**To:** design team
**Subject:** kick-off, portable spot air conditioner

Hire firms, server rooms and workshops call us when fixed cooling has failed or never existed. They need a spot air conditioner that one person wheels in, plugs in and leaves running. We plan 600 a year, in batches.

**What it must do**
- Give at least 5.5 kW of cooling in a room at 35 °C and 40% humidity. Rooms may reach 60%, and it must not drip on the floor.
- Cool two spots at once, each aimed by hand.
- Run from a 230 V, 13 A socket (BS 1363 plug).
- Send its waste heat into the customer's 200 mm flexible duct.
- Need no drain. It collects at least 3.5 litres of condensate between emptyings and stops itself before it overflows. What the user then carries to the sink weighs 7 kg at most.

**Moving it**
- It passes a 700 mm clear doorway.
- Ready for the van, with the duct off, it is at most 1,400 mm high and 950 mm long.
- It weighs at most 110 kg. Two people lift it into the van.
- It stays put on a level floor while the air is being aimed.

**Rules**
- No finger reaches a fan or live part (IP20), and exposed metal is earthed.
- The refrigerant's warming potential is below 150, as the F-gas rules require.

**Money**
Factory cost is to stay under £1,100, with tooling paid back inside two years.

**Shop and suppliers**
We have sheet metal cutting, punching, folding and welding, a paint line, a small machine shop, tube bending and brazing, and an assembly hall with refrigerant charging. Regular suppliers cover plastics moulding of all kinds, vacuum forming, castings, extrusions, springs, rubber, foam conversion, plating, wiring looms and catalogue refrigeration and electrical parts.

The designer's answer:

**1. What the socket and the duct allow**

The socket gives 13 A × 230 V = 2,990 W. I budget 2,000 W for the compressor, 170 W for the cold blower, 220 W for the exhaust fan and 5 W for controls. That is 2,395 W, or 10.4 A at a power factor of 1.

At the brief's limit, 5.5 kW of cooling plus 2 kW of compressor power leaves 7.5 kW to throw out. With a 20 K rise that needs 7.5 / (1.14 × 1.0 × 20) = 0.33 m³/s. In a 200 mm duct this moves at about 10.5 m/s, so the fan faces some 60 Pa of velocity pressure before any duct friction.

Lifting is the main structural case. At 95 kg each of two handles takes 466 N; I use 470 N.

**2. Cold chamber in front, hot chamber behind**

Each stream needs its own coil and fan. Side by side, two 400 mm coils take 800 mm. Even scaled down to 5.5 kW they take about 700 mm of fin, the whole doorway, before pipes and casing. So the coils stand one behind the other, with an upright divider 300 mm from the front. The cabinet is 526 mm wide, and the coils' headers stand in the 60 mm to their right.

**3. A sealed circuit of catalogue parts**

R454C has a warming potential of 148, just inside the rule. It is mildly flammable (A2L), so before release the charge and every switch that could ignite a leak must be checked against EN 60335-2-40. The evaporator is 400 × 500 mm and the condenser 400 × 600 mm, each with four rows of 3/8 inch tube. I buy both whole, because fin and expansion tooling would not pay at 600 a year. Four capillaries of 1.2 mm bore feed the evaporator. An expansion valve would follow the load better but costs more.

The largest pipe is 15.88 × 0.9 mm copper. At 25.5 bar its hoop stress is 2.55 × 14.08 / 1.8 = 20 MPa. A pressure switch opens at 25 bar.

**4. Pushing hot air down a duct**

An axial fan is cheaper but gives little pressure for its size. A 280 mm radial fan suits the duct. It hangs under a shelf in a sheet housing, draws air through the rear grid and condenser and past the compressor, and blows out of a 198 mm spigot. A guard with 10 mm slots covers the spigot's bore.

**5. One blower for two aimed hoses**

Two fans would allow separate control, at the price of a second motor. One double-inlet blower feeds a shallow box under a 45° top, and two hoses sit on collars over 136 mm openings. Slots of 8 mm in the box keep fingers from the wheel. Closed-cell foam, 6 mm thick, is there to keep the chamber's lined sheets from sweating, which is still to be tested; the front top panel's slope, its brow and its flat top over the controls, the sides where their lining stops short, as at the handle brackets, the collars and the hoses are bare and may sweat. Before release all of these must be insulated. Foam inside the slope is not enough: the openings leave 6 mm or less of it free above and below, and under each collar a ring of steel has cold air on both faces. Still to be worked out are a collar seat that keeps the cold air off the steel, its cost in air flow, and an insulated hose that closes up as short.

**6. Weighing the water**

A pump needs a drain, which the brief rules out. A float would put a moving piece into a dirty tank that is carried to a sink. Instead the tank lies on a cradle that pivots under the tank's front and is held up by a spring at the rear. The spring's rate is about 0.38 N/mm and it is stretched 68 mm, so it pulls 26 N at 157 mm from the pivot. I estimate that the cradle starts to sink at 4.0 litres and is down by 4.7. On the way it works a microswitch that cuts the fans and compressor and lights a lamp. The tank holds about 7 litres to the brim.

**7. A thin cabinet that can be lifted**

Moulded shells would need tools that 600 a year cannot repay, so the cabinet is folded 1 mm steel on a 2 mm base. Thin sides cannot bear the handles alone. A 4 mm bracket behind each handle leads the load into the divider. The grip is 83 mm outside the bracket's bolts, which are 120 mm apart: 470 × 83 / 120 = 325 N sideways, with 235 N of lift, makes 401 N of shear a bolt. On 1 mm of divider that is 401 / (5 × 1) = 80 MPa of bearing.

The handles stand 357 mm from the front, in line with the estimated mass centre; 38 mm further forward, the cabinet would have to be steadied when lifted. The bracket reaches back to them with a tongue 74 mm high, which the grip twists from 63 mm outside: 3 × 470 × 63 / (74 × 4²) = 75 MPa. A 3 mm tongue 58 mm high would see 169 MPa, and S235 yields in shear at about 136 MPa.

The grip is also 57 mm behind the divider's face. Alone, the bracket would pull one bolt with 470 × 57 / 120 = 223 N, which could dent the divider's thin sheet. The side is far stiffer in its own plane and takes most of that moment. Four screws, in pairs 85 and 67 mm apart, clamp it between handle and bracket: 470 × 57 / (85 + 67) = 176 N a screw, plus 118 N of lift, is less than the 450 N that each holds by friction when tightened to 3 Nm.

Four 100 mm castors are rated at 70 kg each. The front pair swivels and has brakes.

**8. Stopping the compressor for certain**

The tank switch feeds the fan rocker, which feeds the cooling rocker. A contactor behind both rockers and the pressure switch breaks both poles of the compressor, even if the relay that cycles it has failed shut.

**How the pieces are made**
- Outer panels, plates and pocket: DC01, laser cut, folded where needed, powder coated. They share one thickness and bend radius, with relief at corners.
- Louvre panel, rear panel, outlet box: turret punched, because their openings repeat at one pitch.
- Base and handle brackets: S235, laser cut and folded; the base is coated, the brackets zinc plated.
- Divider, housings, shelf, baffle: galvanised sheet, laser cut, unpainted.
- Drip tray: 304 stainless, folded, with welded ends and drain.
- Cradle and tank stop: 304 stainless, punched or laser cut, folded, spot welded.
- Cradle rods: turned 303 bar. Spacers: sawn tube. Spring: coiled stainless wire.
- Spigot: laser-cut plate and guard, rolled collar, welded, then coated.
- Tank: rotomoulded HDPE, for its cheap tool; openings are routed afterwards.
- Hose collars: injection moulded ABS, with even walls and draft.
- Pipes: soft copper, CNC bent, and drilled where they branch. Capillary tees: sawn brass bar, drilled.
- Heat sink: sawn extrusion, drilled and tapped. Linings and switch insulator: steel-rule die; only the tray's lining is bought cut to size.

**Bought**
Coils, compressor, drier, valves, fans, castors, handles, hoses, filter, tank neck, cap and grip, controls, relay, contactor, mains lead, fasteners.

**Order of assembly**
1. Bolt castors and compressor to the base.
2. Build the tank housing with cradle, spring and switch. Fix it, the drip tray and the handle brackets to the divider; set that on the base.
3. Fit the lined left side, both coils and the baffle.
4. Fit and braze the pipes; test, evacuate, charge; lag and clip.
5. Fit the control plate, then the shelf with fan, housing and electrics. Wire up; the mains lead, blower and lid are connected as they go in.
6. Fit the right side with its cable pocket, then the front top with blower and collars.
7. Close the rear and lid; fit filter, front panels and access plates.
8. Add spigot, hoses and tank. Set the tank switch with water, with the lower access plate off again; test earth, insulation, current and cooling.

**Check against the brief**

| Target | Verdict |
|---|---|
| 5.5 kW at 35 °C, 40% | To be tested; estimate 6.3 kW |
| Two aimed spots | Met: two hoses that pull out to 1.5 m |
| 13 A socket | Not shown yet: 10.4 A at a power factor of 1, but 13 A at 0.80; the makers' running currents must be added up, and running and starting current tested |
| 200 mm duct | Met: 198 mm spigot; the duct needs its own band clamp |
| 3.5 litres, stops before overflow | To be tested; estimate 4.0 to 4.7 litres, 4.9 with the tank pulled forward |
| 7 kg to carry | To be tested; about 6 kg, with 4.9 litres in a 1.1 kg tank, which leaves 1 litre for what the coil sheds after the stop |
| No drips at 60% | Not met yet: the bare parts of the front top panel and the sides, the collars and the hoses may sweat, and without its tank the unit runs on and its coil drains on the floor; to be tested once all are mended |
| 700 mm doorway | Met: 548 mm over the handles, under 660 mm with both front castors turned outward |
| 1,400 × 950 mm | Met: 1,250 high and 833 long, hoses closed up |
| 110 kg | Met: 95 kg |
| Two-person lift | To be tested; handles in line with the estimated mass centre, to be proof loaded, rated 75 kg each |
| Stays put | To be tested; two brakes |
| IP20, earthed | Openings towards fans and live parts are 11 mm or less; finger and earth tests to follow |
| Warming potential below 150 | Met: 148 |
| £1,100, tooling paid back in two years | Not costed: parts, labour and tools must be priced before release; served by bought coils, capillaries, one blower, folded sheet and the rotomoulded tank |

**Trade-offs, one of them to be mended before release**
- The louvres pass air through only about 0.045 m², which costs some cold air flow.
- A missing tank does not stop the unit. It must be switched off before emptying. Left running, it would drip on the floor, so it must stop by itself when the tank is taken out, and what still drains from the wet coil must be caught until the tank is back. Still to be worked out are how to sense the tank without loading the weighed cradle or bringing live parts within reach, and the size of the catch, from a trial of how much a wet coil sheds.
- The filter is behind the louvre panel's six screws, and the access plates open on the cold side only.
- Cycling the condenser fan and a minimum blower speed are the only guards against frost. A trial in a cool room with a clogged filter must show that they suffice; if not, a frost thermostat on the evaporator must stop the compressor.

None of the changes due before release is in the model yet: it still has the bare parts of the front top panel and the sides, and bare collars and hoses, and it lacks both the stop for a missing tank and the catch for what then drains from the coil.

design.py (build123d, millimetres) builds the pieces and their assembly, and ends with product, the parts list, where each made piece names the folder of its shop programs. Its other words: bodies: what moves as one, the first standing still; joins: how the copies of a body hold; joints: a tree, each at 0 in the pose drawn; stops: copies that meet at the end of a range; followers: pushed along until they touch; rolls: how it runs on the floor; springs: their two ends; cables: drawn only; order: each copy with the way it comes from, and how far; show: about six seconds of the product at work; along: threaded on before the wire is fixed; carries: the load of its use; yearly: how many are made in a year; spec: the ratings, loads, sizes and flows of such a product. Part 1 of 3:

FILE: design.py
"""Portable spot air conditioner, : 230 V, two cold hoses, a 200 mm exhaust and a weighed condensate tank."""
from itertools import pairwise
from math import cos, radians, sin, tan

from build123d import *


# Cabinet. Its sheets share one origin: on the floor, under the middle of the front.
WIDTH, DEPTH, HEIGHT, FLOOR = 526, 700, 1190, 128
T, BASE_T, CRADLE_T = 1, 2, 1.5  # sheet; every bend has an inner radius of one thickness
RELIEF, BASE_RELIEF = 3, 5  # a flange ends so far short of a corner
OUT = WIDTH / 2
SIDE, INSIDE = OUT - T, OUT - 2 * T  # faces of a side panel
BACK, BACK_IN = DEPTH - T, DEPTH - 2 * T  # faces of the rear panel
BASE_TOP, BASE_RIM = FLOOR + BASE_T, 150
SLOPE_RUN, SLOPE_ANGLE = 155, 45
BROW = HEIGHT - SLOPE_RUN  # where the slope meets the front
LID_SEAM, TOP_LAP, FRONT_LAP, REAR_LAP, LAP_CHAMFER = 297, 21, 38, 22, 8
LOWER_TOP, UPPER_Z, UPPER_RETURN = 433, (435, 1005), 15
LOUVRE_L, LOUVRE_W, LOUVRE_PITCH, LOUVRES, LOUVRE_MID = 453, 25, 45, 11, 725
LOUVRE_ROWS = [LOUVRE_MID + LOUVRE_PITCH * (i - LOUVRES // 2) for i in range(LOUVRES)]
LOUVRE_H = 11  # the louvre tool closes the ends of each blade
BAY_W, BAY_Z, BAY_RETURN = 378, (158, 419), 8
UPPER_PLATE = [(114, 997), (302, 997), (302, 1131), (176, 1131), (114, 1069)]
LOWER_PLATE = [(102, 169), (282, 169), (282, 287), (102, 287)]
PLATE_LAP, PLATE_CHAMFER, CORNER_R = 11, 6, 5
POCKET_MOUTH, POCKET_MID = (102, 121), (553, 968)
POCKET_X, POCKET_Y, POCKET_Z = 170, (486, 620), (845, 1045)
MESH, MESH_PITCH = (20, 10), (22, 12)  # intake openings, IP2X
INTAKE_COUNT, INTAKE_Z = (19, 50), 504
EXHAUST, EXHAUST_SIZE, EXHAUST_CHAMFER = (15, 1040), (180, 160), 30
SPIGOT_D, SPIGOT_L, SPIGOT_PLATE, SPIGOT_HOLES = 198, 74, (215, 210), (195, 105)  # for 200 mm duct
GUARD_T, GUARD_AT, GUARD_RIM, GUARD_MESH, GUARD_PITCH, GUARD_COUNT = 1.5, 30, 2.5, (26.5, 10), (28, 11.5), (7, 17)  # across the spigot's whole bore, over 80 from the fan (ISO 13857)

# On the slope: x, and the distance up from the brow
SLOPE = Plane((0, 0, BROW), (1, 0, 0), (0, -sin(radians(SLOPE_ANGLE)), cos(radians(SLOPE_ANGLE))))
PANEL = SLOPE.offset(-T)  # face of the control plate
OUTLETS, OUTLET_D = [(-167, 110), (8, 110)], 136
COLLAR_D, COLLAR_SHOULDER, COLLAR_SEAT, COLLAR_H, COLLAR_WALL, COLLAR_BOSS_R = 172, (160, 20), 147, 42, 2.5, 76
BEAD_H, BEAD_Z = 0.7, 40  # a bead on the collar that the hose's cuff hooks behind
HOSE_D, HOSE_L, HOSE_PITCH, HOSE_RIBS, HOSE_CUFF = 155, 96, 11, 7, (144, 18)
WINDOW, WINDOW_MID = (118, 164), (172, 116)
CONTROL_X = (100, 245)
CONTROLLER_AT, ROCKERS_AT, KNOB_AT, LAMP_AT = (172, 171), [(139, 116), (205, 116)], (139, 60), (205, 60)
CONTROLLER_CUT, ROCKER_CUT = (71, 29), (22.2, 30.2)  # standard panel cut-outs
KNOB_SKIRT, KNOB_D, KNOB_H, SPINDLE_D, SPINDLE_FLAT = 28, (17, 14), 19, 6, 1.5

# Inside
DIVIDER_Y, FLANGE = 300, 21
TUBE_PITCH, ROWS, COIL_W, COIL_MARGIN, CASING_T = 25, 4, 400, 10, 1.5  # staggered 3/8 tubes; 15 m2 of fin in the evaporator and 21 m2 in the condenser
ROW_PITCH = TUBE_PITCH * sin(radians(60))
COIL_DEPTH, STUB_X, INLET_X = COIL_MARGIN + ROWS * ROW_PITCH, 235, 228
FIN_T, FINS, COIL_DRAIN, COIL_SEAL = 1.2, 19, (100, 8), (396, 25)  # ten fins of 0.12 are drawn as one
COIL_FLANGE_X, COIL_SCREW_X, COIL_EDGE, FRONT_FLANGE_Y, REAR_FLANGE_Y = 200, 218, 228, 16, 694
FILTER, FILTER_FRAME, LINING_T = (424, 490, 3), 12, 6
EVAPORATOR_Z, EVAPORATOR_LEVELS, EVAPORATOR_CIRCUITS = 448.5, 20, 4
CONDENSER_Z, CONDENSER_LEVELS, CONDENSER_CIRCUITS = 204, 24, 3
BAFFLE_H, BAFFLE_SCREW_Z = 53, 977
TRAY_Y, TRAY_Z, TRAY_FALL, GUTTER_W, HOUSING_Z = 15.5, (429, 470), 7, 32, (142, 422)  # the tray's floor falls to a gutter from the front and the rear
DRAIN_AT, DRAIN_D, DRAIN_BORE, DRAIN_BARB, DRAIN_L = (144, 145), 14, 11, (15, 6), 25  # the bore passes no finger
DRAIN_HOSE_L = 60  # it ends above the tank's way out; its duckbill shuts against the blower's suction
BOX_X, BOX_V, BOX_DEPTH, BOX_LAP = (-252, 95), (35, 183), 22, 20
BLOWER_AT, BLOWER_W, BLOWER_MOUTH, BLOWER_AXIS = (-80, 92), 232, 100, (68, -92)
BLOWER_MESH, BLOWER_PITCH, BLOWER_GRID = (21.5, 8), (23, 9.5), (10, 10)  # slots of 8, over 20 from the wheel (ISO 13857)
SHELF_Y, SHELF_Z, FAN_AT, FAN_D, FAN_PCD, FAN_NECK, FAN_INLET, RING_PCD = 325, 1120, (-55, 505), 280, 58, 190, 208, 232
RELAY_SIZE, RELAY_HOLES, CONTACTOR_HOLES = (60, 45), 47.6, 60
SINK, SINK_FIN, SINK_PITCH, SINK_FINS, SINK_HOLES, SINK_PILOT = (80, 84, 5), (2.5, 19), 9, 8, (60, 75), 2.8  # 0.8 K/W in the exhaust air, for the relay's 11 W
SCROLL_X, SCROLL_Y, SCROLL_Z, SCROLL_FACET = (-230, 130), 335, 948, 85
COMPRESSOR_AT, MOUNT_R, MOUNT_H, ACCUMULATOR_X = (30, 440), 90, 30, 112
DISCHARGE_Z, SUCTION_Z = 530, 470  # the compressor's stubs
PIPE, HEADER, CAPILLARY = (9.52, 0.6, 20), (15.88, 0.9, 32), (2.5, 0.65, 10)  # diameter, wall, bend radius
SOCKET, INLET_SOCKET, BRAZE_GAP, VALVE_TAIL, LAGGING_T = 12, 24, 0.08, 6.35, 6  # a capillary goes in deep, so that the braze cannot reach its mouth
SADDLE_L, SADDLE_H, TEE_W, TEE_REACH = 24, 17, 14, 15  # every branch has a socket of 9 or more
STUB_HOLE = 10.5  # in a header, under a saddle, which slides to meet the coil's stub before it is brazed
STANDOFF, CLIP_BAND, CLIP_LEGS = (35, 8), 1.4, 2.8  # nylon P-clips on standoffs hold the liquid line
CLIP_H = STANDOFF[0] + CLIP_BAND
HEADER_X, HEADER_END, FEED_X, CAPILLARY_X, FEED_RISE, FEED_TURN = 240, 23, 244, 251, 60, 675  # the top capillary runs well under the access plate's screws
FEED_Y, FEED_BACK, LIQUID_Z = DIVIDER_Y - CLIP_H - PIPE[0] / 2, DIVIDER_Y + T + CLIP_H + PIPE[0] / 2, BASE_TOP + CLIP_H + HEADER[0] / 2
DRIER_Y, DRIER_Z, DRIER_L = 475, 230, 120
VALVE_Z, DISCHARGE_TOP = 1035, 825  # the low side's valve is behind the upper access plate, the high side's behind the rear panel
SUCTION_PASS, FEED_PASS = 515, 1040  # where the pipes cross the divider

# Tank and cradle. Their origin is the middle of the tank's front lower edge; the empty cradle rises from the bay's sill.
TILT, TANK_BACK = 7.5, 81
TANK = Location((0, 0, BAY_Z[0]), (TILT, 0, 0)) * Pos(0, TANK_BACK)
TANK_W, TANK_D, TANK_H, TANK_FLAT, TANK_FALL, TANK_WALL, TANK_R = 355, 178, 166, 34, 19, 3, 6
NOTCH_W, NOTCH_H, NOTCH_R = (80, 104), 30, 5
ROOF = Plane((0, TANK_FLAT, TANK_H), (1, 0, 0), (0, sin(radians(TANK_FALL)), cos(radians(TANK_FALL))))
FILL_AT, FILL_SIZE, FILL_R = (DRAIN_AT[0], 60), (44, 104), 20  # on the roof
NECK_AT, NECK_BORE, NECK_TIP, NECK_L, TANK_MOUTH = (-99, 82), 102, 114, 37, 108
THREAD_D, THREAD_PITCH, THREAD_L = 120, 6, 24  # the 120 mm wide neck that the cap is sold for
CAP_D, CAP_L, CAP_WALL = 130, 42, 4
GASKET_W, GASKET_T, GASKET_SQUEEZE = 10, 3, 1.2  # the cap's liner of closed-cell EPDM
GRIP_AT, GRIP_L, GRIP_W, GRIP_T, GRIP_H, GRIP_SPAN, GRIP_LEAN, GRIP_CHAMFER, GRIP_HOLES = 42, 234, 26, 10.5, 46, 132, 37, 4.5, 200
RIVET_NUT_HOLE, RIVET_NUT_HEAD, GRIP_FLOOR = 7, (10, 1), 5
HOUSING_X, CRADLE_W, CRADLE_Y, CRADLE_BACK, CRADLE_CHEEK, CHEEK_Y = 205, 353, (-77, 184), 47, 24, -2
CRADLE_X = CRADLE_W / 2 + 4  # outside of its cheeks
STOP_Y, STOP_H = (-19, -4), 16.5
RIDGE, RIDGE_Y = (76, 15, 8), 90  # a bridge in the cradle that centres the tank by its recess
ROD_D, ROD_X, ROD_CHAMFER, PIVOT, TRIP_ROD, SPACER = 6, (-210, 233), 0.5, (8, -18), (165, -18), (8, 0.8, 23)  # under the cradle
CLIP_X, CLIP_GROOVE, HOOK_GROOVE = HOUSING_X + 1, (5, 0.75), (4, 2)  # diameter and width, for DIN 6799 E-clips and the spring's hook
SPRING_X, SPRING_D, SPRING_WIRE, SPRING_COILS, SPRING_FREE, SPRING_L = 227, 13, 1.4, 56, 100, 168  # it hangs clear of the switch's push-ons
SWITCH_T, SWITCH_HOLES, SWITCH_SET, INSULATOR = 10.3, (22.2, 10.3), 2, (48, 36, 2)  # V3 microswitch; its rear screw slides 2 each way to set it

# Castors and handles
WHEEL_D, WHEEL_W, FORK_W, FORK_T, TRACK, SWIVEL_Y, FIXED_Y, TRAIL, CASTOR_HOLES = 100, 32, 44, 2.5, 420, 72, 638, 38, (80, 60)
AXLE_Z, PEDAL_PIN, PEDAL_SWING = WHEEL_D / 2 - FLOOR, (-92, -45), 15
HANDLE_AT, HANDLE_HOLES, LOOP_D, LOOP_OFF = (357, 620), [(-42.5, 18), (42.5, 18), (-33.5, -14.5), (33.5, -14.5)], 9, 6
BRACKET_T, BRACKET_Y, BRACKET_TONGUE, BRACKET_EAR, BRACKET_BOLT = 4, (268, 409), 74, (34, 38), (22, 60)  # behind each handle, which is in line with the mass centre
CORD_AT, CORD_D, CORD_Z, CORD_TOP, CORD_ANGLE, CORD_R, CORD_REACH = (228, 545), 9, 940, 1032, 54, 45, 198

CLEAR, PILOT, M3_CLEAR, M5_CLEAR, M8_CLEAR, CLINCH_HOLE, GROMMET_HOLE = 4.5, 2.7, 3.4, 5.5, 9, 6.4, 20.2  # CLEAR and PILOT: for ST3.5 screws
UP, DOWN, LEFT, RIGHT, FRONT, REAR = (0, 0, 1), (0, 0, -1), (-1, 0, 0), (1, 0, 0), (0, -1, 0), (0, 1, 0)
FOOT, HEAD = (Align.CENTER, Align.CENTER, Align.MIN), (Align.CENTER, Align.CENTER, Align.MAX)


def facing(way, *points):
    """Places at the points, with z along the way."""
    return [Location(Plane(p, z_dir=way)) for p in points]


def on_sides(x, *spots):
    return [place for s in (1, -1) for place in facing((s, 0, 0), *[(s * x, y, z) for y, z in spots])]


def on_face(way, y, xs, zs):
    return facing(way, *[(x, y, z) for x in xs for z in zs])


def on(plane, *spots):
    return [plane.location * Pos(*spot) for spot in spots]


def around(place, pattern):
    return [place * spot for spot in pattern.local_locations]


def drill_for(d):
    """The stock drill that leaves a tube its gap for brazing."""
    return round((d + BRAZE_GAP) * 20) / 20


FLIP = Rot(180, 0, 0)
COLLARS = on(SLOPE, *OUTLETS)
BOSSES = PolarLocations(COLLAR_BOSS_R, 3)
BLOWER = SLOPE.location * Pos(*BLOWER_AT, -T - BOX_DEPTH)
BLOWER_WHEEL = BLOWER * Location((0, *BLOWER_AXIS), (0, 90, 0))
FAN = Pos(*FAN_AT, SHELF_Z)
# A coil's origin is the middle of its fixing face, and y runs into the cabinet
EVAPORATOR = Pos(0, FRONT_FLANGE_Y + T, EVAPORATOR_Z + EVAPORATOR_LEVELS * TUBE_PITCH / 2)
CONDENSER = Pos(0, REAR_FLANGE_Y - T, CONDENSER_Z + CONDENSER_LEVELS * TUBE_PITCH / 2) * FLIP
COMPRESSOR = Pos(*COMPRESSOR_AT, BASE_TOP + MOUNT_H)
FEET = PolarLocations(MOUNT_R, 3, 60)
MOUNTS = around(Pos(*COMPRESSOR_AT, BASE_TOP), FEET)
SWIVELS, FIXED = ([Location((s * TRACK / 2, y, FLOOR), (0, 0, 90)) for s in (1, -1)] for y in (SWIVEL_Y, FIXED_Y))
CASTOR_BOLTS = [spot for castor in SWIVELS + FIXED for spot in around(castor, GridLocations(*CASTOR_HOLES, 2, 2))]
HANDLES = [Plane((s * SIDE, *HANDLE_AT), (0, s, 0), (s, 0, 0)).location for s in (1, -1)]
SPIGOT = Plane((EXHAUST[0], BACK, EXHAUST[1]), LEFT, REAR).location
NECK = TANK * Location((NECK_AT[0], 0, NECK_AT[1]), (90, 0, 0))
CAP_Z = NECK_L - GASKET_SQUEEZE + GASKET_T + CAP_WALL - CAP_L  # of its mouth, on the neck
GRIP = TANK * ROOF.location * Pos(0, GRIP_AT)
GRIP_SEATS = around(GRIP, GridLocations(GRIP_HOLES, 0, 2, 1))
RODS = [TANK * Location((0, *spot), (0, 90, 0)) for spot in (PIVOT, TRIP_ROD)]
PIVOT_AT, TRIP_UP = (rod.position for rod in RODS)
TRIP_DOWN = PIVOT_AT + (0, TRIP_ROD[0] - PIVOT[0], 0)
SPRING_FOOT = TRIP_UP + (SPRING_X, 0, ROD_D / 2)
POST_SEAT = facing(RIGHT, (HOUSING_X, TRIP_UP.Y, SPRING_FOOT.Z + SPRING_L + 2.5))[0]  # a screw between two nuts; its head keeps the hook on
SWITCH = Plane(TRIP_UP + (HOUSING_X + INSULATOR[2] + SWITCH_T, -33, 13), REAR, LEFT).location
SWITCH_NUTS = [SWITCH * Pos(s * SWITCH_HOLES[0] / 2, -s * SWITCH_HOLES[1] / 2) * FLIP for s in (1, -1)]
SWITCH_SCREWS = [nut * FLIP * Pos(0, 0, SWITCH_T + INSULATOR[2] + T) for nut in SWITCH_NUTS]
TERMINALS, RELAY, CONTACTOR = (Location(p, (0, 0, 90)) for p in ((160, 470, SHELF_Z + T), (85, 620, SHELF_Z), (170, 620, SHELF_Z + T)))
TERMINAL_PITCH, RELAY_SCREWS = 8, around(RELAY * Pos(0, 0, 3), GridLocations(RELAY_HOLES, 0, 2, 1))
CAPACITOR = facing(DOWN, (215, 660, SHELF_Z))[0]  # it is changed with the lid and the rear panel off
SPEED_CONTROLS = [*on(PANEL.offset(-T), KNOB_AT), Plane((70, DIVIDER_Y + T, 1150), UP, FRONT).location]
SPEED_PINS, SPEED_DEPTH, RESISTOR_L = [(x, 22) for x in (-5, 0, 5)], 20.6, 18
RESISTOR = SPEED_CONTROLS[0] * Pos(*SPEED_PINS[0], -SPEED_DEPTH) * FLIP
BAFFLE_GROMMET, AIR_PROBE = facing(REAR, (0, FRONT_FLANGE_Y + T, BAFFLE_SCREW_Z))[0], Plane((40, FRONT_FLANGE_Y + T, BAFFLE_SCREW_Z), RIGHT, FRONT).location
GLAND = Pos(*CORD_AT, POCKET_Z[1] - T) * FLIP
CORD = Location((*CORD_AT, CORD_Z), (0, 0, CORD_ANGLE))
SHELF_GROMMETS = facing(UP, *[(*spot, SHELF_Z) for spot in ((215, 380), CORD_AT, FAN_AT)])
DIVIDER_GROMMETS = facing(REAR, (170, DIVIDER_Y, 1148), (243, DIVIDER_Y, 250))
HOUSING_SCREW_Z = (201, 371)

# Tapping screws, by the piece that they pass through and the piece that they bite in
SCREWS = {
    ("side", "base"): on_sides(SIDE, (66, 139), (355, 139), (644, 139)),
    ("side", "divider"): on_sides(SIDE, *[(DIVIDER_Y + 11, z) for z in (180, 416, 671, 903, 1145)]),
    ("side", "tray end"): on_sides(SIDE, (45, 450)),
    ("side", "shelf"): on_sides(SIDE, (444, 1131), (572, 1131)),
    ("side", "pocket"): facing(RIGHT, *[(SIDE, y, z) for y in (498, 608) for z in (861, 1008)]),
    ("side", "evaporator"): on_face(FRONT, FRONT_FLANGE_Y, (COIL_SCREW_X, -COIL_SCREW_X), (520, 900)),
    ("side", "baffle"): on_face(FRONT, FRONT_FLANGE_Y, (COIL_SCREW_X, -COIL_SCREW_X), (BAFFLE_SCREW_Z,)),
    ("side", "condenser"): on_face(REAR, REAR_FLANGE_Y, (COIL_SCREW_X, -COIL_SCREW_X), (248, 748)),
    ("lower front", "side"): on_sides(OUT, (30, 160), (30, 402)),
    ("lower front", "housing"): on_face(FRONT, 0, (195, -195), HOUSING_SCREW_Z),
    ("upper front", "side"): on_sides(OUT, (30, 480), (30, 720), (30, 960)),
    ("front top", "side"): on_sides(OUT, (30, 1048), (264, 1178)),
    ("front top", "box"): on(SLOPE, (-206, 25), (56, 25), (-220, 193), (70, 193)),
    ("front top", "collar"): [spot * Pos(0, 0, -T) * FLIP for collar in COLLARS for spot in around(collar, BOSSES)],
    ("rear top", "side"): on_sides(OUT, (329, 1178), (671, 1178)),
    ("rear top", "rear"): on_face(REAR, DEPTH, (150, -150), (1178,)),
    ("rear", "side"): on_sides(OUT, (684, 204), (684, 617), (684, 1030)),
    ("rear", "base"): on_face(REAR, BACK, (165, -165), (142,)),
    ("upper plate", "side"): facing(RIGHT, *[(OUT, *p) for p in ((120, 1034), (149, 1095), (238, 1125), (296, 1064), (208, 1003))]),
    ("lower plate", "side"): facing(RIGHT, *[(OUT, *p) for p in ((108, 228), (192, 281), (276, 228), (192, 175))]),
    ("divider", "housing"): on_face(REAR, DIVIDER_Y + T, (217, -217), HOUSING_SCREW_Z),
    ("divider", "tray"): on_face(REAR, DIVIDER_Y + T, (150, -150), (460,)),
    ("divider", "control"): on_face(REAR, DIVIDER_Y + T, (125, 220), (1174,)),
    ("baffle", "control"): on_face(FRONT, FRONT_FLANGE_Y + T, (120, 190), (BAFFLE_SCREW_Z,)),
    ("blower", "box"): around(BLOWER * Pos(0, 0, -T) * FLIP, GridLocations(254, 76, 2, 2)),
    ("shelf", "scroll"): facing(UP, *[(x, y, SHELF_Z + T) for x in (SCROLL_X[0] - 12, SCROLL_X[1] + 12) for y in (550, 675)]),
    ("scroll floor", "scroll"): facing(DOWN, *[(x, y, SCROLL_Z - T) for x in (SCROLL_X[0] - 12, SCROLL_X[1] + 12) for y in (445, 675)]),
    ("rail", "shelf"): around(TERMINALS * Pos(0, 0, 1), GridLocations(120, 0, 2, 1)),
    ("shelf", "sink"): around(RELAY * Pos(0, 0, T), GridLocations(*SINK_HOLES, 2, 2)),
    ("contactor", "shelf"): around(CONTACTOR * Pos(0, 0, 2), GridLocations(CONTACTOR_HOLES, 0, 2, 1)),
    ("inlet ring", "scroll floor"): around(Pos(*FAN_AT, SCROLL_Z - 2 * T) * FLIP, PolarLocations(RING_PCD / 2, 4, 45)),
    ("probe", "baffle"): [AIR_PROBE * Pos(0, 0, 2)],
}
# M5 screws
HANDLE_SCREWS = [handle * Pos(*spot, 1.5) for handle in HANDLES for spot in HANDLE_HOLES]
BRACKET_Z = HANDLE_AT[1] + 2
BRACKET_SCREWS = on_face(FRONT, DIVIDER_Y - BRACKET_T, (INSIDE - BRACKET_BOLT[0], BRACKET_BOLT[0] - INSIDE), (BRACKET_Z - BRACKET_BOLT[1], BRACKET_Z + BRACKET_BOLT[1]))
LID_SCREWS = facing(UP, (-96, 463, HEIGHT), (-84, 486, HEIGHT))  # one holds the lid's earth lead
CONTROL_EARTH = facing(FRONT, (172, FRONT_FLANGE_Y + 2 * T, 1020))

EARTH_STUD = facing(DOWN, (205, 460, SHELF_Z))[0]  # the supply's earth lies under the first nut, the others under the second
BOLTED = [*[(p, BRACKET_T + T) for p in BRACKET_SCREWS], *[(p, T) for p in LID_SCREWS + CONTROL_EARTH]]  # with the thickness between head and nut
FAN_SCREWS = around(FAN * Pos(0, 0, T), PolarLocations(FAN_PCD / 2, 4, 45))
SPIGOT_SEATS = around(SPIGOT, GridLocations(*SPIGOT_HOLES, 2, 2))


def circuits(levels, number, entry):
    """The first and the last tube (y, z) of each parallel circuit of a coil, which runs along the entry row and back along the next."""
    return [tuple((COIL_MARGIN + ROW_PITCH * (row + 0.5), TUBE_PITCH * (level + row % 2 / 2 + 0.25 - levels / 2)) for row in (entry, ROWS - 1 - entry))
            for level in range(levels // number - 1, levels, levels // number)]


# Each circuit has a stub at both ends, on the right. Capillaries feed the evaporator's; the others are brazed into headers.
COLD_CIRCUITS, HOT_CIRCUITS = circuits(EVAPORATOR_LEVELS, EVAPORATOR_CIRCUITS, 0), circuits(CONDENSER_LEVELS, CONDENSER_CIRCUITS, ROWS - 1)

COLD, VAPOUR, HOT, LIQUID = ([(coil * Pos(0, *ends[n])).position for ends in group] for coil, group in ((EVAPORATOR, COLD_CIRCUITS), (CONDENSER, HOT_CIRCUITS)) for n in (0, 1))
PUMP_X, PUMP_Y = COMPRESSOR_AT
DRIER = Pos(HEADER_X, DRIER_Y, DRIER_Z)
TEE_WAY = Vector(CAPILLARY_X - FEED_X, -45).normalized()  # the capillaries slant outward, to pass the suction header
# Corners of each pipe's centre line, from its capped end
DISCHARGE_RUN = [(HEADER_X, HOT[0].Y, HOT[-1].Z - HEADER_END), (HEADER_X, HOT[0].Y, DISCHARGE_TOP), (120, HOT[0].Y, DISCHARGE_TOP), (120, PUMP_Y, DISCHARGE_TOP),
                 (120, PUMP_Y, DISCHARGE_Z), (PUMP_X + 28, PUMP_Y, DISCHARGE_Z)]
LIQUID_RUN = [(HEADER_X, y, z) for y, z in ((LIQUID[0].Y, LIQUID[0].Z + HEADER_END), (LIQUID[0].Y, LIQUID_Z), (DRIER_Y, LIQUID_Z), (DRIER_Y, DRIER_Z + SOCKET))]
FEED_RUN = [*[(FEED_X, y, z) for y, z in ((FEED_Y, COLD[0].Z + FEED_RISE - 20), (FEED_Y, FEED_PASS), (FEED_BACK, FEED_PASS), (FEED_BACK, FEED_TURN))],
            (HEADER_X, DRIER_Y, FEED_TURN), (HEADER_X, DRIER_Y, DRIER_Z + DRIER_L - SOCKET)]
SUCTION_RUN = [*[(HEADER_X, y, z) for y, z in ((VAPOUR[0].Y, VALVE_Z + HEADER_END), (VAPOUR[0].Y, SUCTION_PASS), (PUMP_Y - 88, SUCTION_PASS), (PUMP_Y - 88, 260), (PUMP_Y, 260), (PUMP_Y, SUCTION_Z))],
               (PUMP_X + ACCUMULATOR_X + 28, PUMP_Y, SUCTION_Z)]
CAPILLARY_RUN = [(FEED_X, FEED_Y, FEED_RISE), (CAPILLARY_X, FEED_Y - 45, FEED_RISE), (CAPILLARY_X, COLD[0].Y, FEED_RISE), (CAPILLARY_X, COLD[0].Y, 0), (INLET_X - INLET_SOCKET, COLD[0].Y, 0)]
LAGGING_RUN = [(HEADER_X, DIVIDER_Y - 20, SUCTION_PASS), *SUCTION_RUN[2:-1], (SUCTION_RUN[-1][0] + SOCKET + 4, PUMP_Y, SUCTION_Z)]
SLEEVE_RUN = [(FEED_X, FEED_Y, FEED_PASS - 30), *FEED_RUN[1:3], (FEED_X, FEED_BACK, FEED_TURN + 55)]
PIPE_PROBE = Plane((HEADER_X, 555, LIQUID_Z), RIGHT, REAR).location
# Branches, as places on a header's centre line: x runs along the header and z along the branch
SADDLES = {name: [Plane((HEADER_X, p.Y, p.Z), UP, LEFT).location for p in ends] for name, ends in (("Suction", VAPOUR), ("Discharge", HOT), ("Liquid", LIQUID))}
PORTS = [Plane((HEADER_X, VAPOUR[0].Y, VALVE_Z), UP, REAR).location, *[Plane((x, HOT[0].Y, DISCHARGE_TOP), RIGHT, out).location for x, out in ((194, REAR), (166, FRONT))]]  # two valves, and the pressure switch
TEES = [Plane((FEED_X, FEED_Y, p.Z + FEED_RISE), UP, TEE_WAY).location for p in COLD]
# The holes of each header, and their drills
BRANCHES = {name: [(p, STUB_HOLE) for p in SADDLES[name]] + [(p, drill_for(VALVE_TAIL)) for p in ports] for name, ports in (("Suction", PORTS[:1]), ("Discharge", PORTS[1:]), ("Liquid", []))}
BRANCHES["Feed"] = [(p, drill_for(CAPILLARY[0])) for p in TEES]
# A pipe clip's origin is its screw hole, on top of its standoff; the pipe lies toward +x and runs along y
FEED_CLIP_REACH, LIQUID_CLIP_REACH = 13, 16
CLIP_SEATS = [(Plane((FEED_X - FEED_CLIP_REACH, DIVIDER_Y, 790), RIGHT, FRONT).location, T), (Plane((FEED_X - FEED_CLIP_REACH, DIVIDER_Y + T, 715), RIGHT, REAR).location, T),
              (Pos(HEADER_X - LIQUID_CLIP_REACH, 520, BASE_TOP), BASE_T)]  # with the sheet's thickness
STANDOFFS = [seat for seat, t in CLIP_SEATS]
CLIPS = [seat * Pos(0, 0, STANDOFF[0]) for seat in STANDOFFS]


# ---- Features that the sheet pieces share

def folded(plane, face, start, end, t=T):
    """A bent strip. One face follows the points and the metal lies to their left; it runs from start to end across the plane."""
    face = [Vector(p) for p in face]
    left = [(b - a).normalized().rotate(Axis.Z, 90) for a, b in pairwise(face)]
    back = [p + (m + n) * t / (1 + m.dot(n)) for p, m, n in zip(face, left[:1] + left, left + left[-1:])]
    if plane == Plane.XZ:  # its normal is -y
        start, end = -end, -start
    with BuildPart() as strip:
        with BuildSketch(plane.offset(start)) as section:
            Polygon(*face, *back[::-1], align=None)
            for p, q, m, n in zip(face[1:], back[1:], left, left[1:]):
                for corner, radius in zip((p, q), (2 * t, t) if m.cross(n).Z > 0 else (t, 2 * t)):
                    fillet(section.vertices().sort_by_distance(corner)[0], radius)
        extrude(amount=end - start, dir=plane.z_dir)
    return strip.part


def channel(a, b, floor, rim):
    """The outside of a U from a to b, whose legs reach from floor to rim."""
    return [(a, rim), (a, floor), (b, floor), (b, rim)][::1 if rim > floor else -1]


def holes(places, d):
    with Locations(*places):
        Cylinder(d / 2, 10, mode=Mode.SUBTRACT)


def screw_holes(name, origin=Location()):
    """Clearance and pilot holes for the tapping screws of the piece of that name."""
    for end, d in enumerate((CLEAR, PILOT)):
        if places := [origin.inverse() * p for pair, group in SCREWS.items() if pair[end] == name for p in group]:
            holes(places, d)


def plate_outline(corners):
    with BuildSketch() as outline:
        Polygon(*corners, align=None)
        fillet(outline.vertices(), CORNER_R)
    return outline.sketch


def front_panel(low, high):
    with BuildPart() as panel:
        add(folded(Plane.XY, channel(-OUT, OUT, 0, FRONT_LAP), low, high))
        chamfer(panel.edges().filter_by(Axis.X).group_by(Axis.Y)[-1], LAP_CHAMFER)
    return panel.part


def opening(corners, margin=0):
    """The corners of the service opening under an access plate."""
    return [tuple(v)[:2] for v in offset(Polygon(*corners, align=None, mode=Mode.PRIVATE), -PLATE_LAP - margin, kind=Kind.INTERSECTION, mode=Mode.PRIVATE).wire().vertices()]


# ---- Cabinet

def make_base():
    with BuildPart() as base:
        add(folded(Plane.XZ, channel(-INSIDE, INSIDE, FLOOR, BASE_RIM), T + BASE_RELIEF, BACK_IN - BASE_RELIEF, BASE_T))
        add(folded(Plane.YZ, channel(T, BACK_IN, FLOOR, BASE_RIM), BASE_RELIEF - INSIDE, INSIDE - BASE_RELIEF, BASE_T))
        holes(CASTOR_BOLTS + MOUNTS, M8_CLEAR)
        holes(STANDOFFS[2:], M5_CLEAR)
        screw_holes("base")
    return base.part


def make_left_side():
    return side_panel(-1)


def side_panel(s):
    front, rear, top = FRONT_FLANGE_Y + RELIEF, REAR_FLANGE_Y - RELIEF, HEIGHT - RELIEF
    with BuildPart() as side:
        with BuildSketch(Plane.YZ.offset(s * INSIDE)):
            Polygon((front, FLOOR), (rear, FLOOR), (rear, top), (SLOPE_RUN + 1, top), (front, BROW + front - 4), align=None)
        extrude(amount=s * T)
        for y, inward, low, high in ((FRONT_FLANGE_Y, 1, TRAY_Z[1] + 2, UPPER_Z[1] - RELIEF), (REAR_FLANGE_Y, -1, 155, 840)):  # flanges for the coils
            add(folded(Plane.XY, [(s * COIL_FLANGE_X, y), (s * SIDE, y), (s * SIDE, y + inward * FLANGE)][::s * inward], low, high))
        screw_holes("side")
        holes(HANDLE_SCREWS, 7)
    return side.part


def make_right_side():
    with BuildPart() as side:
        add(side_panel(1))
        with BuildSketch(Plane.YZ.offset(INSIDE)):
            for corners in (UPPER_PLATE, LOWER_PLATE):  # service openings
                add(plate_outline(opening(corners)))
            with Locations(POCKET_MID):
                RectangleRounded(*POCKET_MOUTH, CORNER_R)
        extrude(amount=T, mode=Mode.SUBTRACT)
    return side.part


def access_plate(corners, square, name):
    """Its first corners are square ones, and are clipped."""
    with BuildPart() as plate:
        with BuildSketch(Plane.YZ.offset(SIDE)) as outline:
            Polygon(*corners, align=None)
            chamfer([outline.vertices().sort_by_distance(corner)[0] for corner in corners[:square]], PLATE_CHAMFER)
        extrude(amount=T)
        screw_holes(name)
    return plate.part


def make_upper_access_plate():
    return access_plate(UPPER_PLATE, 3, "upper plate")


def make_lower_access_plate():
    return access_plate(LOWER_PLATE, 4, "lower plate")


def make_cable_pocket():
    (y0, y1), (z0, z1), lip = POCKET_Y, POCKET_Z, (POCKET_Y[1] - POCKET_Y[0] - POCKET_MOUTH[0]) / 2
    with BuildPart() as pocket:
        add(folded(Plane.XY, [(INSIDE, y1 - lip), (INSIDE, y1), (POCKET_X, y1), (POCKET_X, y0), (INSIDE, y0), (INSIDE, y0 + lip)], z0 + RELIEF, z1 - RELIEF))
        add(folded(Plane.XZ, [(INSIDE, z1), (POCKET_X, z1), (POCKET_X, z0), (INSIDE, z0)], y0 + RELIEF, y1 - RELIEF))
        holes([GLAND], 20.5)  # M20 cable gland
        screw_holes("pocket")
    return pocket.part


def make_lower_front_panel():
    with BuildPart() as panel:
        add(front_panel(FLOOR, LOWER_TOP))
        with Locations((0, 0, BAY_Z[0])):
            Box(BAY_W, 4 * T, BAY_Z[1] - BAY_Z[0], align=FOOT, mode=Mode.SUBTRACT)
        screw_holes("lower front")
    return panel.part


def make_louvre_panel():
    low, high = UPPER_Z
    with BuildPart() as blade:  # hinged at its lower edge, it leans into the cabinet
        with BuildSketch(Plane.YZ):
            Polygon((0, -LOUVRE_W / 2), (LOUVRE_H, LOUVRE_W / 2), (0, LOUVRE_W / 2), align=None)
        extrude(amount=LOUVRE_L / 2, both=True)
        with BuildSketch():
            Trapezoid(LOUVRE_L, LOUVRE_H, 45, align=(Align.CENTER, Align.MIN))
        extrude(amount=LOUVRE_W, both=True, mode=Mode.INTERSECT)
    with BuildPart() as panel:
        add(front_panel(low + RELIEF, high - RELIEF))
        add(folded(Plane.YZ, [(UPPER_RETURN, high), (0, high), (0, low), (UPPER_RETURN, low)], RELIEF - OUT, OUT - RELIEF))
        with Locations(*[(0, T, z) for z in LOUVRE_ROWS]):
            add(blade.part)
        with Locations(*[(0, 0, z) for z in LOUVRE_ROWS]):
            add(blade.part, mode=Mode.SUBTRACT)
        screw_holes("upper front")
    return panel.part


def make_front_top_panel():
    ridge = [Vector(0, y, z) for y, z in ((LID_SEAM, HEIGHT), (SLOPE_RUN, HEIGHT), (0, BROW), (0, UPPER_Z[1] + 1))]
    with BuildPart() as panel:
        add(folded(Plane.YZ, [(p.Y, p.Z) for p in ridge], RELIEF - OUT, OUT - RELIEF))
        for (a, b), start, end in zip(pairwise(ridge), (0, 2, 2), (2, 2, 0)):  # side flanges of each facet
            add(folded(Plane(a, RIGHT, b - a), channel(-OUT, OUT, 0, -TOP_LAP), start, (b - a).length - end))
        for corner, angle in ((ridge[1], SLOPE_ANGLE / 2), (ridge[2], 90 - SLOPE_ANGLE / 2)):  # mitres between them
            with Locations(Location(corner, (angle, 0, 0)) * Pos(0, 0, -RELIEF)):
                Box(2 * WIDTH, 0.6, 2 * TOP_LAP, align=HEAD, mode=Mode.SUBTRACT)
        with BuildSketch(SLOPE):
            with Locations(*OUTLETS):
                Circle(OUTLET_D / 2)
            with Locations(WINDOW_MID):
                RectangleRounded(*WINDOW, CORNER_R)
        extrude(amount=-T, mode=Mode.SUBTRACT)
        screw_holes("front top")
    return panel.part


def make_rear_top_panel():
    front, rim = LID_SEAM + 1, HEIGHT - TOP_LAP
    with BuildPart() as panel:
        add(folded(Plane.XZ, channel(-OUT, OUT, HEIGHT, rim), front, DEPTH - RELIEF))
        add(folded(Plane.YZ, [(DEPTH, rim), (DEPTH, HEIGHT), (front, HEIGHT)], RELIEF - OUT, OUT - RELIEF))
        holes(LID_SCREWS, M5_CLEAR)
        screw_holes("rear top")
    return panel.part


def make_rear_panel():
    with BuildPart() as panel:
        add(folded(Plane.XY, channel(-OUT, OUT, BACK, BACK - REAR_LAP), FLOOR, HEIGHT - TOP_LAP - 1))
        with Locations((0, BACK - T / 2, FLOOR)):  # it runs on under the lid
            Box(WIDTH - 2 * RELIEF, T, HEIGHT - RELIEF - FLOOR, align=FOOT)
        screw_holes("rear")
        holes(SPIGOT_SEATS, CLINCH_HOLE)
        with BuildSketch(Plane.XZ.offset(-BACK)) as exhaust:
            with Locations(EXHAUST):
                Rectangle(*EXHAUST_SIZE)
            chamfer(exhaust.vertices(), EXHAUST_CHAMFER)
        extrude(amount=T, mode=Mode.SUBTRACT)
        intake = Plane((0, BACK, INTAKE_Z), RIGHT, FRONT)
        rim = intake * Wire.make_rect(*[pitch * (n + 1) for pitch, n in zip(MESH_PITCH, INTAKE_COUNT)])
        extrude(Face(rim), T, FRONT, mode=Mode.SUBTRACT)
        extrude(Face(rim, [spot * Wire.make_rect(*MESH) for spot in around(intake.location, GridLocations(*MESH_PITCH, *INTAKE_COUNT))]), T, FRONT)
    return panel.part


def make_spigot_plate():
    with BuildPart() as plate:
        with BuildSketch():
            Rectangle(*SPIGOT_PLATE)
            Circle(SPIGOT_D / 2 - T, mode=Mode.SUBTRACT)
        extrude(amount=T)
        with GridLocations(*SPIGOT_HOLES, 2, 2):
            Hole(3)
    return plate.part


def make_spigot_guard():
    r = SPIGOT_D / 2 - T
    with BuildSketch() as mesh:
        with GridLocations(*GUARD_PITCH, *GUARD_COUNT):
            Rectangle(*GUARD_MESH)
        Circle(r - GUARD_RIM, mode=Mode.INTERSECT)
    with BuildPart() as guard:
        with BuildSketch():
            Circle(r - 0.2)
            add([face for face in mesh.faces() if face.area > 50], mode=Mode.SUBTRACT)
        extrude(amount=GUARD_T)
    return guard.part


def tube(d, wall, length):
    with BuildPart() as piece:
        Cylinder(d / 2, length, align=FOOT)
        Hole(d / 2 - wall)
    return piece.part


def make_spigot_collar():
    return tube(SPIGOT_D, T, SPIGOT_L)


# ---- Inner sheet pieces

def make_divider():
    with BuildPart() as divider:
        add(folded(Plane.XY, channel(-INSIDE, INSIDE, DIVIDER_Y, DIVIDER_Y + FLANGE), BASE_RIM + 1, HEIGHT - RELIEF))
        with Locations((0, DIVIDER_Y + T / 2, BASE_TOP)):  # its foot stands inside the base's rim
            Box(2 * (INSIDE - BASE_RELIEF), T, 2 * FLANGE, align=FOOT)
        for s, z, deep, high in ((1, SUCTION_PASS, 37, 30), (1, FEED_PASS, 28, 22), *[(s, BRACKET_Z, 7, BRACKET_TONGUE + 2) for s in (1, -1)]):
            with Locations((s * INSIDE, DIVIDER_Y, z)):  # notches for the pipes and the handle brackets
                Box(2 * deep, 3 * FLANGE, high, mode=Mode.SUBTRACT)
        holes([p * Pos(0, 0, -BRACKET_T) for p in BRACKET_SCREWS] + STANDOFFS[:2], M5_CLEAR)
        holes(DIVIDER_GROMMETS, GROMMET_HOLE)
        holes(SPEED_CONTROLS[1:], 7.5)
        screw_holes("divider")
    return divider.part


def handle_bracket(s):
    """It leads a handle's load and moment into the divider, which the side panel could not bear alone."""
    (front, rear), (ear_l, ear_h), t = BRACKET_Y, BRACKET_EAR, BRACKET_T
    with BuildPart() as bracket:
        for z in (BRACKET_Z - BRACKET_BOLT[1], BRACKET_Z + BRACKET_BOLT[1]):
            add(folded(Plane.XY, [(s * INSIDE, front), (s * INSIDE, DIVIDER_Y), (s * (INSIDE - ear_l), DIVIDER_Y)][::s], z - ear_h / 2, z + ear_h / 2, t))
        for end, high in ((DIVIDER_Y - 3 * t, 2 * BRACKET_BOLT[1]), (rear, BRACKET_TONGUE)):
            with Locations((s * (INSIDE - t / 2), (front + end) / 2, BRACKET_Z)):
                Box(t, end - front, high)
        holes([p * Pos(0, 0, -t) for p in HANDLE_SCREWS], CLINCH_HOLE)
        holes(BRACKET_SCREWS, M5_CLEAR)
    return bracket.part


def make_right_handle_bracket():
    return handle_bracket(1)


def make_left_handle_bracket():
    return handle_bracket(-1)


def tray_floor(margin=0):
    """The underside of the tray's floor, from front to rear."""
    return [(y, TRAY_Z[0] + (abs(y - DRAIN_AT[1]) - GUTTER_W / 2) * tan(radians(TRAY_FALL)))
            for y in (TRAY_Y + margin, DRAIN_AT[1] - GUTTER_W / 2, DRAIN_AT[1] + GUTTER_W / 2, DIVIDER_Y - margin)]


def make_drip_tray():
    with BuildPart() as tray:
        add(folded(Plane.YZ, [(TRAY_Y, TRAY_Z[1]), *tray_floor(), (DIVIDER_Y, TRAY_Z[1])], T - INSIDE, INSIDE - T))
        holes([Pos(*DRAIN_AT, TRAY_Z[0])], DRAIN_D + 0.2)
        screw_holes("tray")
    return tray.part


def make_tray_end():
    with BuildPart() as end:
        with Locations((INSIDE - T / 2, (TRAY_Y + DIVIDER_Y) / 2, TRAY_Z[0])):
            Box(T, DIVIDER_Y - TRAY_Y, TRAY_Z[1] - TRAY_Z[0], align=FOOT)
        screw_holes("tray end")
    return end.part


def make_drain_stub():
    bore, r, (barb, lead) = DRAIN_BORE / 2, DRAIN_D / 2, DRAIN_BARB
    return turned((bore, 0), (r - 0.5, 0), (barb / 2, lead), (r, lead + 1.5), (r, DRAIN_L), (bore, DRAIN_L))


def make_outlet_box():
    (x0, x1), (v0, v1), floor = BOX_X, BOX_V, -T - BOX_DEPTH
    with BuildPart() as box:
        add(folded(Plane.YZ, [(v0 - BOX_LAP, -2 * T), *channel(v0, v1, floor, -2 * T), (v1 + BOX_LAP, -2 * T)], x0 + RELIEF, x1 - RELIEF))
        add(folded(Plane.XZ, channel(x0, x1, floor, -T), v0 + RELIEF, v1 - RELIEF))
        with Locations((*BLOWER_AT, floor)), GridLocations(*BLOWER_PITCH, *BLOWER_GRID):
            Box(*BLOWER_MESH, 4 * T, mode=Mode.SUBTRACT)
        screw_holes("box", SLOPE.location)
    return box.part

def make_control_plate():
    y, under, sag = FRONT_FLANGE_Y + 2 * T, HEIGHT - T, T / cos(radians(SLOPE_ANGLE))
    with BuildPart() as plate:
        add(folded(Plane.YZ, [(DIVIDER_Y, 1165), (DIVIDER_Y, under), (under - BROW + sag, under), (y, BROW + y - sag), (y, BAFFLE_SCREW_Z - 10)], *CONTROL_X))
        with BuildSketch(PANEL):
            with Locations(CONTROLLER_AT):
                Rectangle(*CONTROLLER_CUT)
            with Locations(*ROCKERS_AT, LAMP_AT):
                Rectangle(*ROCKER_CUT)
        extrude(amount=-T, mode=Mode.SUBTRACT)
        holes(SPEED_CONTROLS[:1], 7.5)
        holes(CONTROL_EARTH, M5_CLEAR)
        holes(SCREWS["side", "baffle"][:1], M5_CLEAR)  # the baffle's right screw passes through freely
        screw_holes("control")
    return plate.part

def make_shelf():
    rim = SHELF_Z + FLANGE
    with BuildPart() as shelf:
        add(folded(Plane.XZ, channel(-INSIDE, INSIDE, SHELF_Z, rim), SHELF_Y + RELIEF, BACK_IN - RELIEF))
        add(folded(Plane.YZ, channel(SHELF_Y, BACK_IN, SHELF_Z, rim), RELIEF - INSIDE, INSIDE - RELIEF))
        holes(SHELF_GROMMETS, GROMMET_HOLE)
        holes([*FAN_SCREWS, EARTH_STUD], M5_CLEAR)
        holes([CAPACITOR], M8_CLEAR)
        with Locations(RELAY):  # the relay stands through it, on the heat sink
            Box(*[size + 2 for size in RELAY_SIZE], 4 * T, mode=Mode.SUBTRACT)
        screw_holes("shelf")
    return shelf.part


def sink_outline():
    (thick, high), half, base = SINK_FIN, SINK[1] / 2, -SINK[2]
    fins = [(SINK_PITCH * (i - (SINK_FINS - 1) / 2) + side * thick / 2, base - down) for i in range(SINK_FINS) for side, down in ((-1, 0), (-1, high), (1, high), (1, 0))]
    return [(-half, 0), (-half, base), *fins, (half, base), (half, 0)]


def make_heat_sink():
    """It hangs under the shelf, inside the fan housing."""
    with BuildPart() as sink:
        with BuildSketch(Plane.YZ):
            Polygon(*sink_outline(), align=None)
        extrude(amount=SINK[0] / 2, both=True)
        with GridLocations(RELAY_HOLES, 0, 2, 1):  # M4
            Hole(2)
        with GridLocations(*SINK_HOLES, 2, 2):
            Hole(SINK_PILOT / 2)
    return sink.part


def scroll_outline(margin=0):
    x0, x1, knee = SCROLL_X[0] - margin, SCROLL_X[1] + margin, SCROLL_Y + SCROLL_FACET
    return [(x0, BACK_IN), (x0, knee - margin), (x0 + SCROLL_FACET, SCROLL_Y - margin), (x1 - SCROLL_FACET, SCROLL_Y - margin), (x1, knee - margin), (x1, BACK_IN)]


def make_fan_housing():
    with BuildPart() as housing:
        knee = SCROLL_Y + SCROLL_FACET + 10
        add(folded(Plane.XY, scroll_outline(), SCROLL_Z + 0.3, SHELF_Z - 0.3))
        with Locations((0, knee, SCROLL_Z), (0, knee, SHELF_Z)):
            Box(WIDTH, DEPTH, 2 * RELIEF, align=(Align.CENTER, Align.MIN, Align.CENTER), mode=Mode.SUBTRACT)
        for x, s in zip(SCROLL_X, (-1, 1)):  # flanges above and below
            face = [(x + s * FLANGE, SHELF_Z), (x - s * T, SHELF_Z), (x - s * T, SCROLL_Z), (x + s * FLANGE, SCROLL_Z)]
            add(folded(Plane.XZ, face[::s], knee + 2, BACK_IN))
        screw_holes("scroll")
    return housing.part


def make_fan_housing_floor():
    with BuildPart() as floor:
        with BuildSketch(Plane.XY.offset(SCROLL_Z - T)):
            Polygon(*scroll_outline(FLANGE), align=None)
            with Locations(FAN_AT):
                Circle(FAN_INLET / 2, mode=Mode.SUBTRACT)
        extrude(amount=T)
        screw_holes("scroll floor")
    return floor.part


def make_tank_housing():
    with BuildPart() as housing:
        add(folded(Plane.XZ, channel(-HOUSING_X, HOUSING_X, *HOUSING_Z), BAY_RETURN + RELIEF, DIVIDER_Y - RELIEF))
        for s in (1, -1):  # flanges: inward at the front, outward at the rear
            face = [(BAY_W / 2, BAY_RETURN), (BAY_W / 2, T), (HOUSING_X, T), (HOUSING_X, DIVIDER_Y - T), (HOUSING_X + FLANGE, DIVIDER_Y - T)]
            add(folded(Plane.XY, [(s * x, y) for x, y in face][::s], BASE_RIM + 2 * RELIEF, HOUSING_Z[1]))
            with BuildSketch(Plane.YZ.offset(s * HOUSING_X)):  # each wall rises to the tray's lining, so that no finger passes to the switch
                top = [(BAY_RETURN + RELIEF, LOWER_TOP), *[(y, z - LINING_T - 1) for y, z in tray_floor(2 * RELIEF)[1:]]]
                Polygon((top[0][0], BAY_Z[0]), (top[-1][0], BAY_Z[0]), *top[::-1], align=None)
            extrude(amount=-s * T)
        with BuildSketch(Plane.YZ):
            with Locations((PIVOT_AT.Y, PIVOT_AT.Z)):
                Circle(ROD_D / 2 + 0.15)
            way, mid = TRIP_UP - TRIP_DOWN, (TRIP_UP + TRIP_DOWN) / 2
            with Locations((mid.Y, mid.Z)):  # the slot's ends stop the cradle
                SlotOverall(way.length + ROD_D, ROD_D + 2, rotation=90 + TILT / 2)
        extrude(amount=HOUSING_X, both=True, mode=Mode.SUBTRACT)
        holes([POST_SEAT], M5_CLEAR)
        holes(SWITCH_SCREWS[1:], M3_CLEAR)
        with BuildSketch(Plane(SWITCH_SCREWS[0])):  # the switch swings about its front screw
            SlotCenterToCenter(2 * SWITCH_SET, M3_CLEAR, rotation=65)
        extrude(amount=-T, mode=Mode.SUBTRACT)
        screw_holes("housing")
    return housing.part


def make_switch_insulator():
    with BuildPart() as sheet:
        with BuildSketch(Plane.XY.offset(SWITCH_T)):
            with Locations((1.5, -5)):
                Rectangle(*INSULATOR[:2])
            with Locations(*[(s * SWITCH_HOLES[0] / 2, -s * SWITCH_HOLES[1] / 2) for s in (1, -1)]):
                Circle(M3_CLEAR / 2, mode=Mode.SUBTRACT)
        extrude(amount=INSULATOR[2])
    return sheet.part


def make_cradle():
    (y0, y1), t, (length, width, high) = CRADLE_Y, CRADLE_T, RIDGE
    with BuildPart() as cradle:
        add(folded(Plane.YZ, [(y0, -t), (y1 + t, -t), (y1 + t, CRADLE_BACK)], -CRADLE_W / 2, CRADLE_W / 2, t))
        add(folded(Plane.XZ, channel(-CRADLE_X, CRADLE_X, 0, -CRADLE_CHEEK), CHEEK_Y, y1 - RELIEF, t))
        for z, mode in ((0, Mode.ADD), (-t, Mode.SUBTRACT)):
            with BuildSketch(Plane((0, RIDGE_Y, z), RIGHT, FRONT)):
                Trapezoid(length, high, 45, align=(Align.CENTER, Align.MIN))
            extrude(amount=width / 2, both=True, mode=mode)
        holes(on_sides(CRADLE_X, PIVOT, TRIP_ROD), ROD_D + 0.2)
    return cradle.part


def make_tank_stop():
    """An angle across the cradle; the tank is lifted over it."""
    front, rear = STOP_Y
    return folded(Plane.YZ, [(front, 0), (rear, 0), (rear, STOP_H)], -CRADLE_W / 2, CRADLE_W / 2, CRADLE_T)


def make_rod_spacer():
    return tube(*SPACER)


def make_cradle_rod():
    with BuildPart() as rod:
        with Locations((0, 0, ROD_X[0])):
            Cylinder(ROD_D / 2, ROD_X[1] - ROD_X[0], align=FOOT)
        chamfer(rod.edges().filter_by(GeomType.CIRCLE), ROD_CHAMFER)
        for z, (d, width) in ((-CLIP_X, CLIP_GROOVE), (CLIP_X, CLIP_GROOVE), (SPRING_X, HOOK_GROOVE)):
            with Locations((0, 0, z - width / 2)):
                add(tube(d + 4, 2, width), mode=Mode.SUBTRACT)
    return rod.part


def make_cradle_spring():  # its coils and hooks are drawn as a sleeve
    return tube(SPRING_D, SPRING_WIRE, SPRING_L)



def side_lining(x, *cut_outs):
    top, brow = HEIGHT - TOP_LAP, BROW - 30  # it ends under the laps of the front and top panels
    with BuildPart() as lining:
        with BuildSketch(Plane.YZ.offset(x)):
            Polygon((FRONT_LAP, TRAY_Z[1] + 2), (DIVIDER_Y - 1, TRAY_Z[1] + 2), (DIVIDER_Y - 1, top), (top - brow, top), (FRONT_LAP, brow + FRONT_LAP), align=None)
            with Locations((DIVIDER_Y, BRACKET_Z)):
                Rectangle(2 * (DIVIDER_Y - BRACKET_Y[0] + RELIEF), 2 * (BRACKET_BOLT[1] + RELIEF) + BRACKET_EAR[1], mode=Mode.SUBTRACT)
            for corners in cut_outs:
                Polygon(*corners, align=None, mode=Mode.SUBTRACT)
        extrude(amount=LINING_T)
    return lining.part


def make_left_lining():
    return side_lining(-INSIDE)


def make_right_lining():
    return side_lining(INSIDE - LINING_T, UPPER_PLATE)


def make_access_lining():
    with BuildPart() as lining:
        with BuildSketch(Plane.YZ.offset(SIDE)):
            Polygon(*opening(UPPER_PLATE, 2), align=None)
        extrude(amount=LINING_T, dir=LEFT)
    return lining.part


def foam(plane, xs, ys, rounds=(), windows=()):
    """A rectangle that hangs under the plane, with round and square openings given as (place, size)."""
    with BuildPart() as lining:
        with BuildSketch(plane):
            with Locations((xs[0], ys[0])):
                Rectangle(xs[1] - xs[0], ys[1] - ys[0], align=Align.MIN)
            for place, d in rounds:
                with Locations(place):
                    Circle(d / 2, mode=Mode.SUBTRACT)
            for place, size in windows:
                with Locations(place):
                    Rectangle(*size, mode=Mode.SUBTRACT)
        extrude(amount=-LINING_T)
    return lining.part


def make_top_lining():
    return foam(Plane.XY.offset(HEIGHT - T), (2 - INSIDE, CONTROL_X[0] - 2), (SLOPE_RUN + RELIEF, LID_SEAM))


def make_tray_lining():
    floor = tray_floor(RELIEF)
    with BuildPart() as lining:
        with BuildSketch(Plane.YZ):
            Polygon(*[(y, z - LINING_T) for y, z in floor], *floor[::-1], align=None)
        extrude(amount=INSIDE - 2, both=True)
        with Locations((*DRAIN_AT, TRAY_Z[0])):
            Hole(DRAIN_D / 2 + 3)
    return lining.part


def make_divider_lining():  # on its hot face, so that what forms on the cold face runs into the tray
    return foam(Plane.XZ.offset(-DIVIDER_Y - T), (-220, 220), (TRAY_Z[1], SHELF_Z))


def make_control_lining():  # it hugs the controls, so that the blower draws no room air through them
    return foam(PANEL.offset(-T), CONTROL_X, (30, 212), [(KNOB_AT, 15.5)], [(CONTROLLER_AT, CONTROLLER_CUT), *[(place, ROCKER_CUT) for place in (*ROCKERS_AT, LAMP_AT)]])
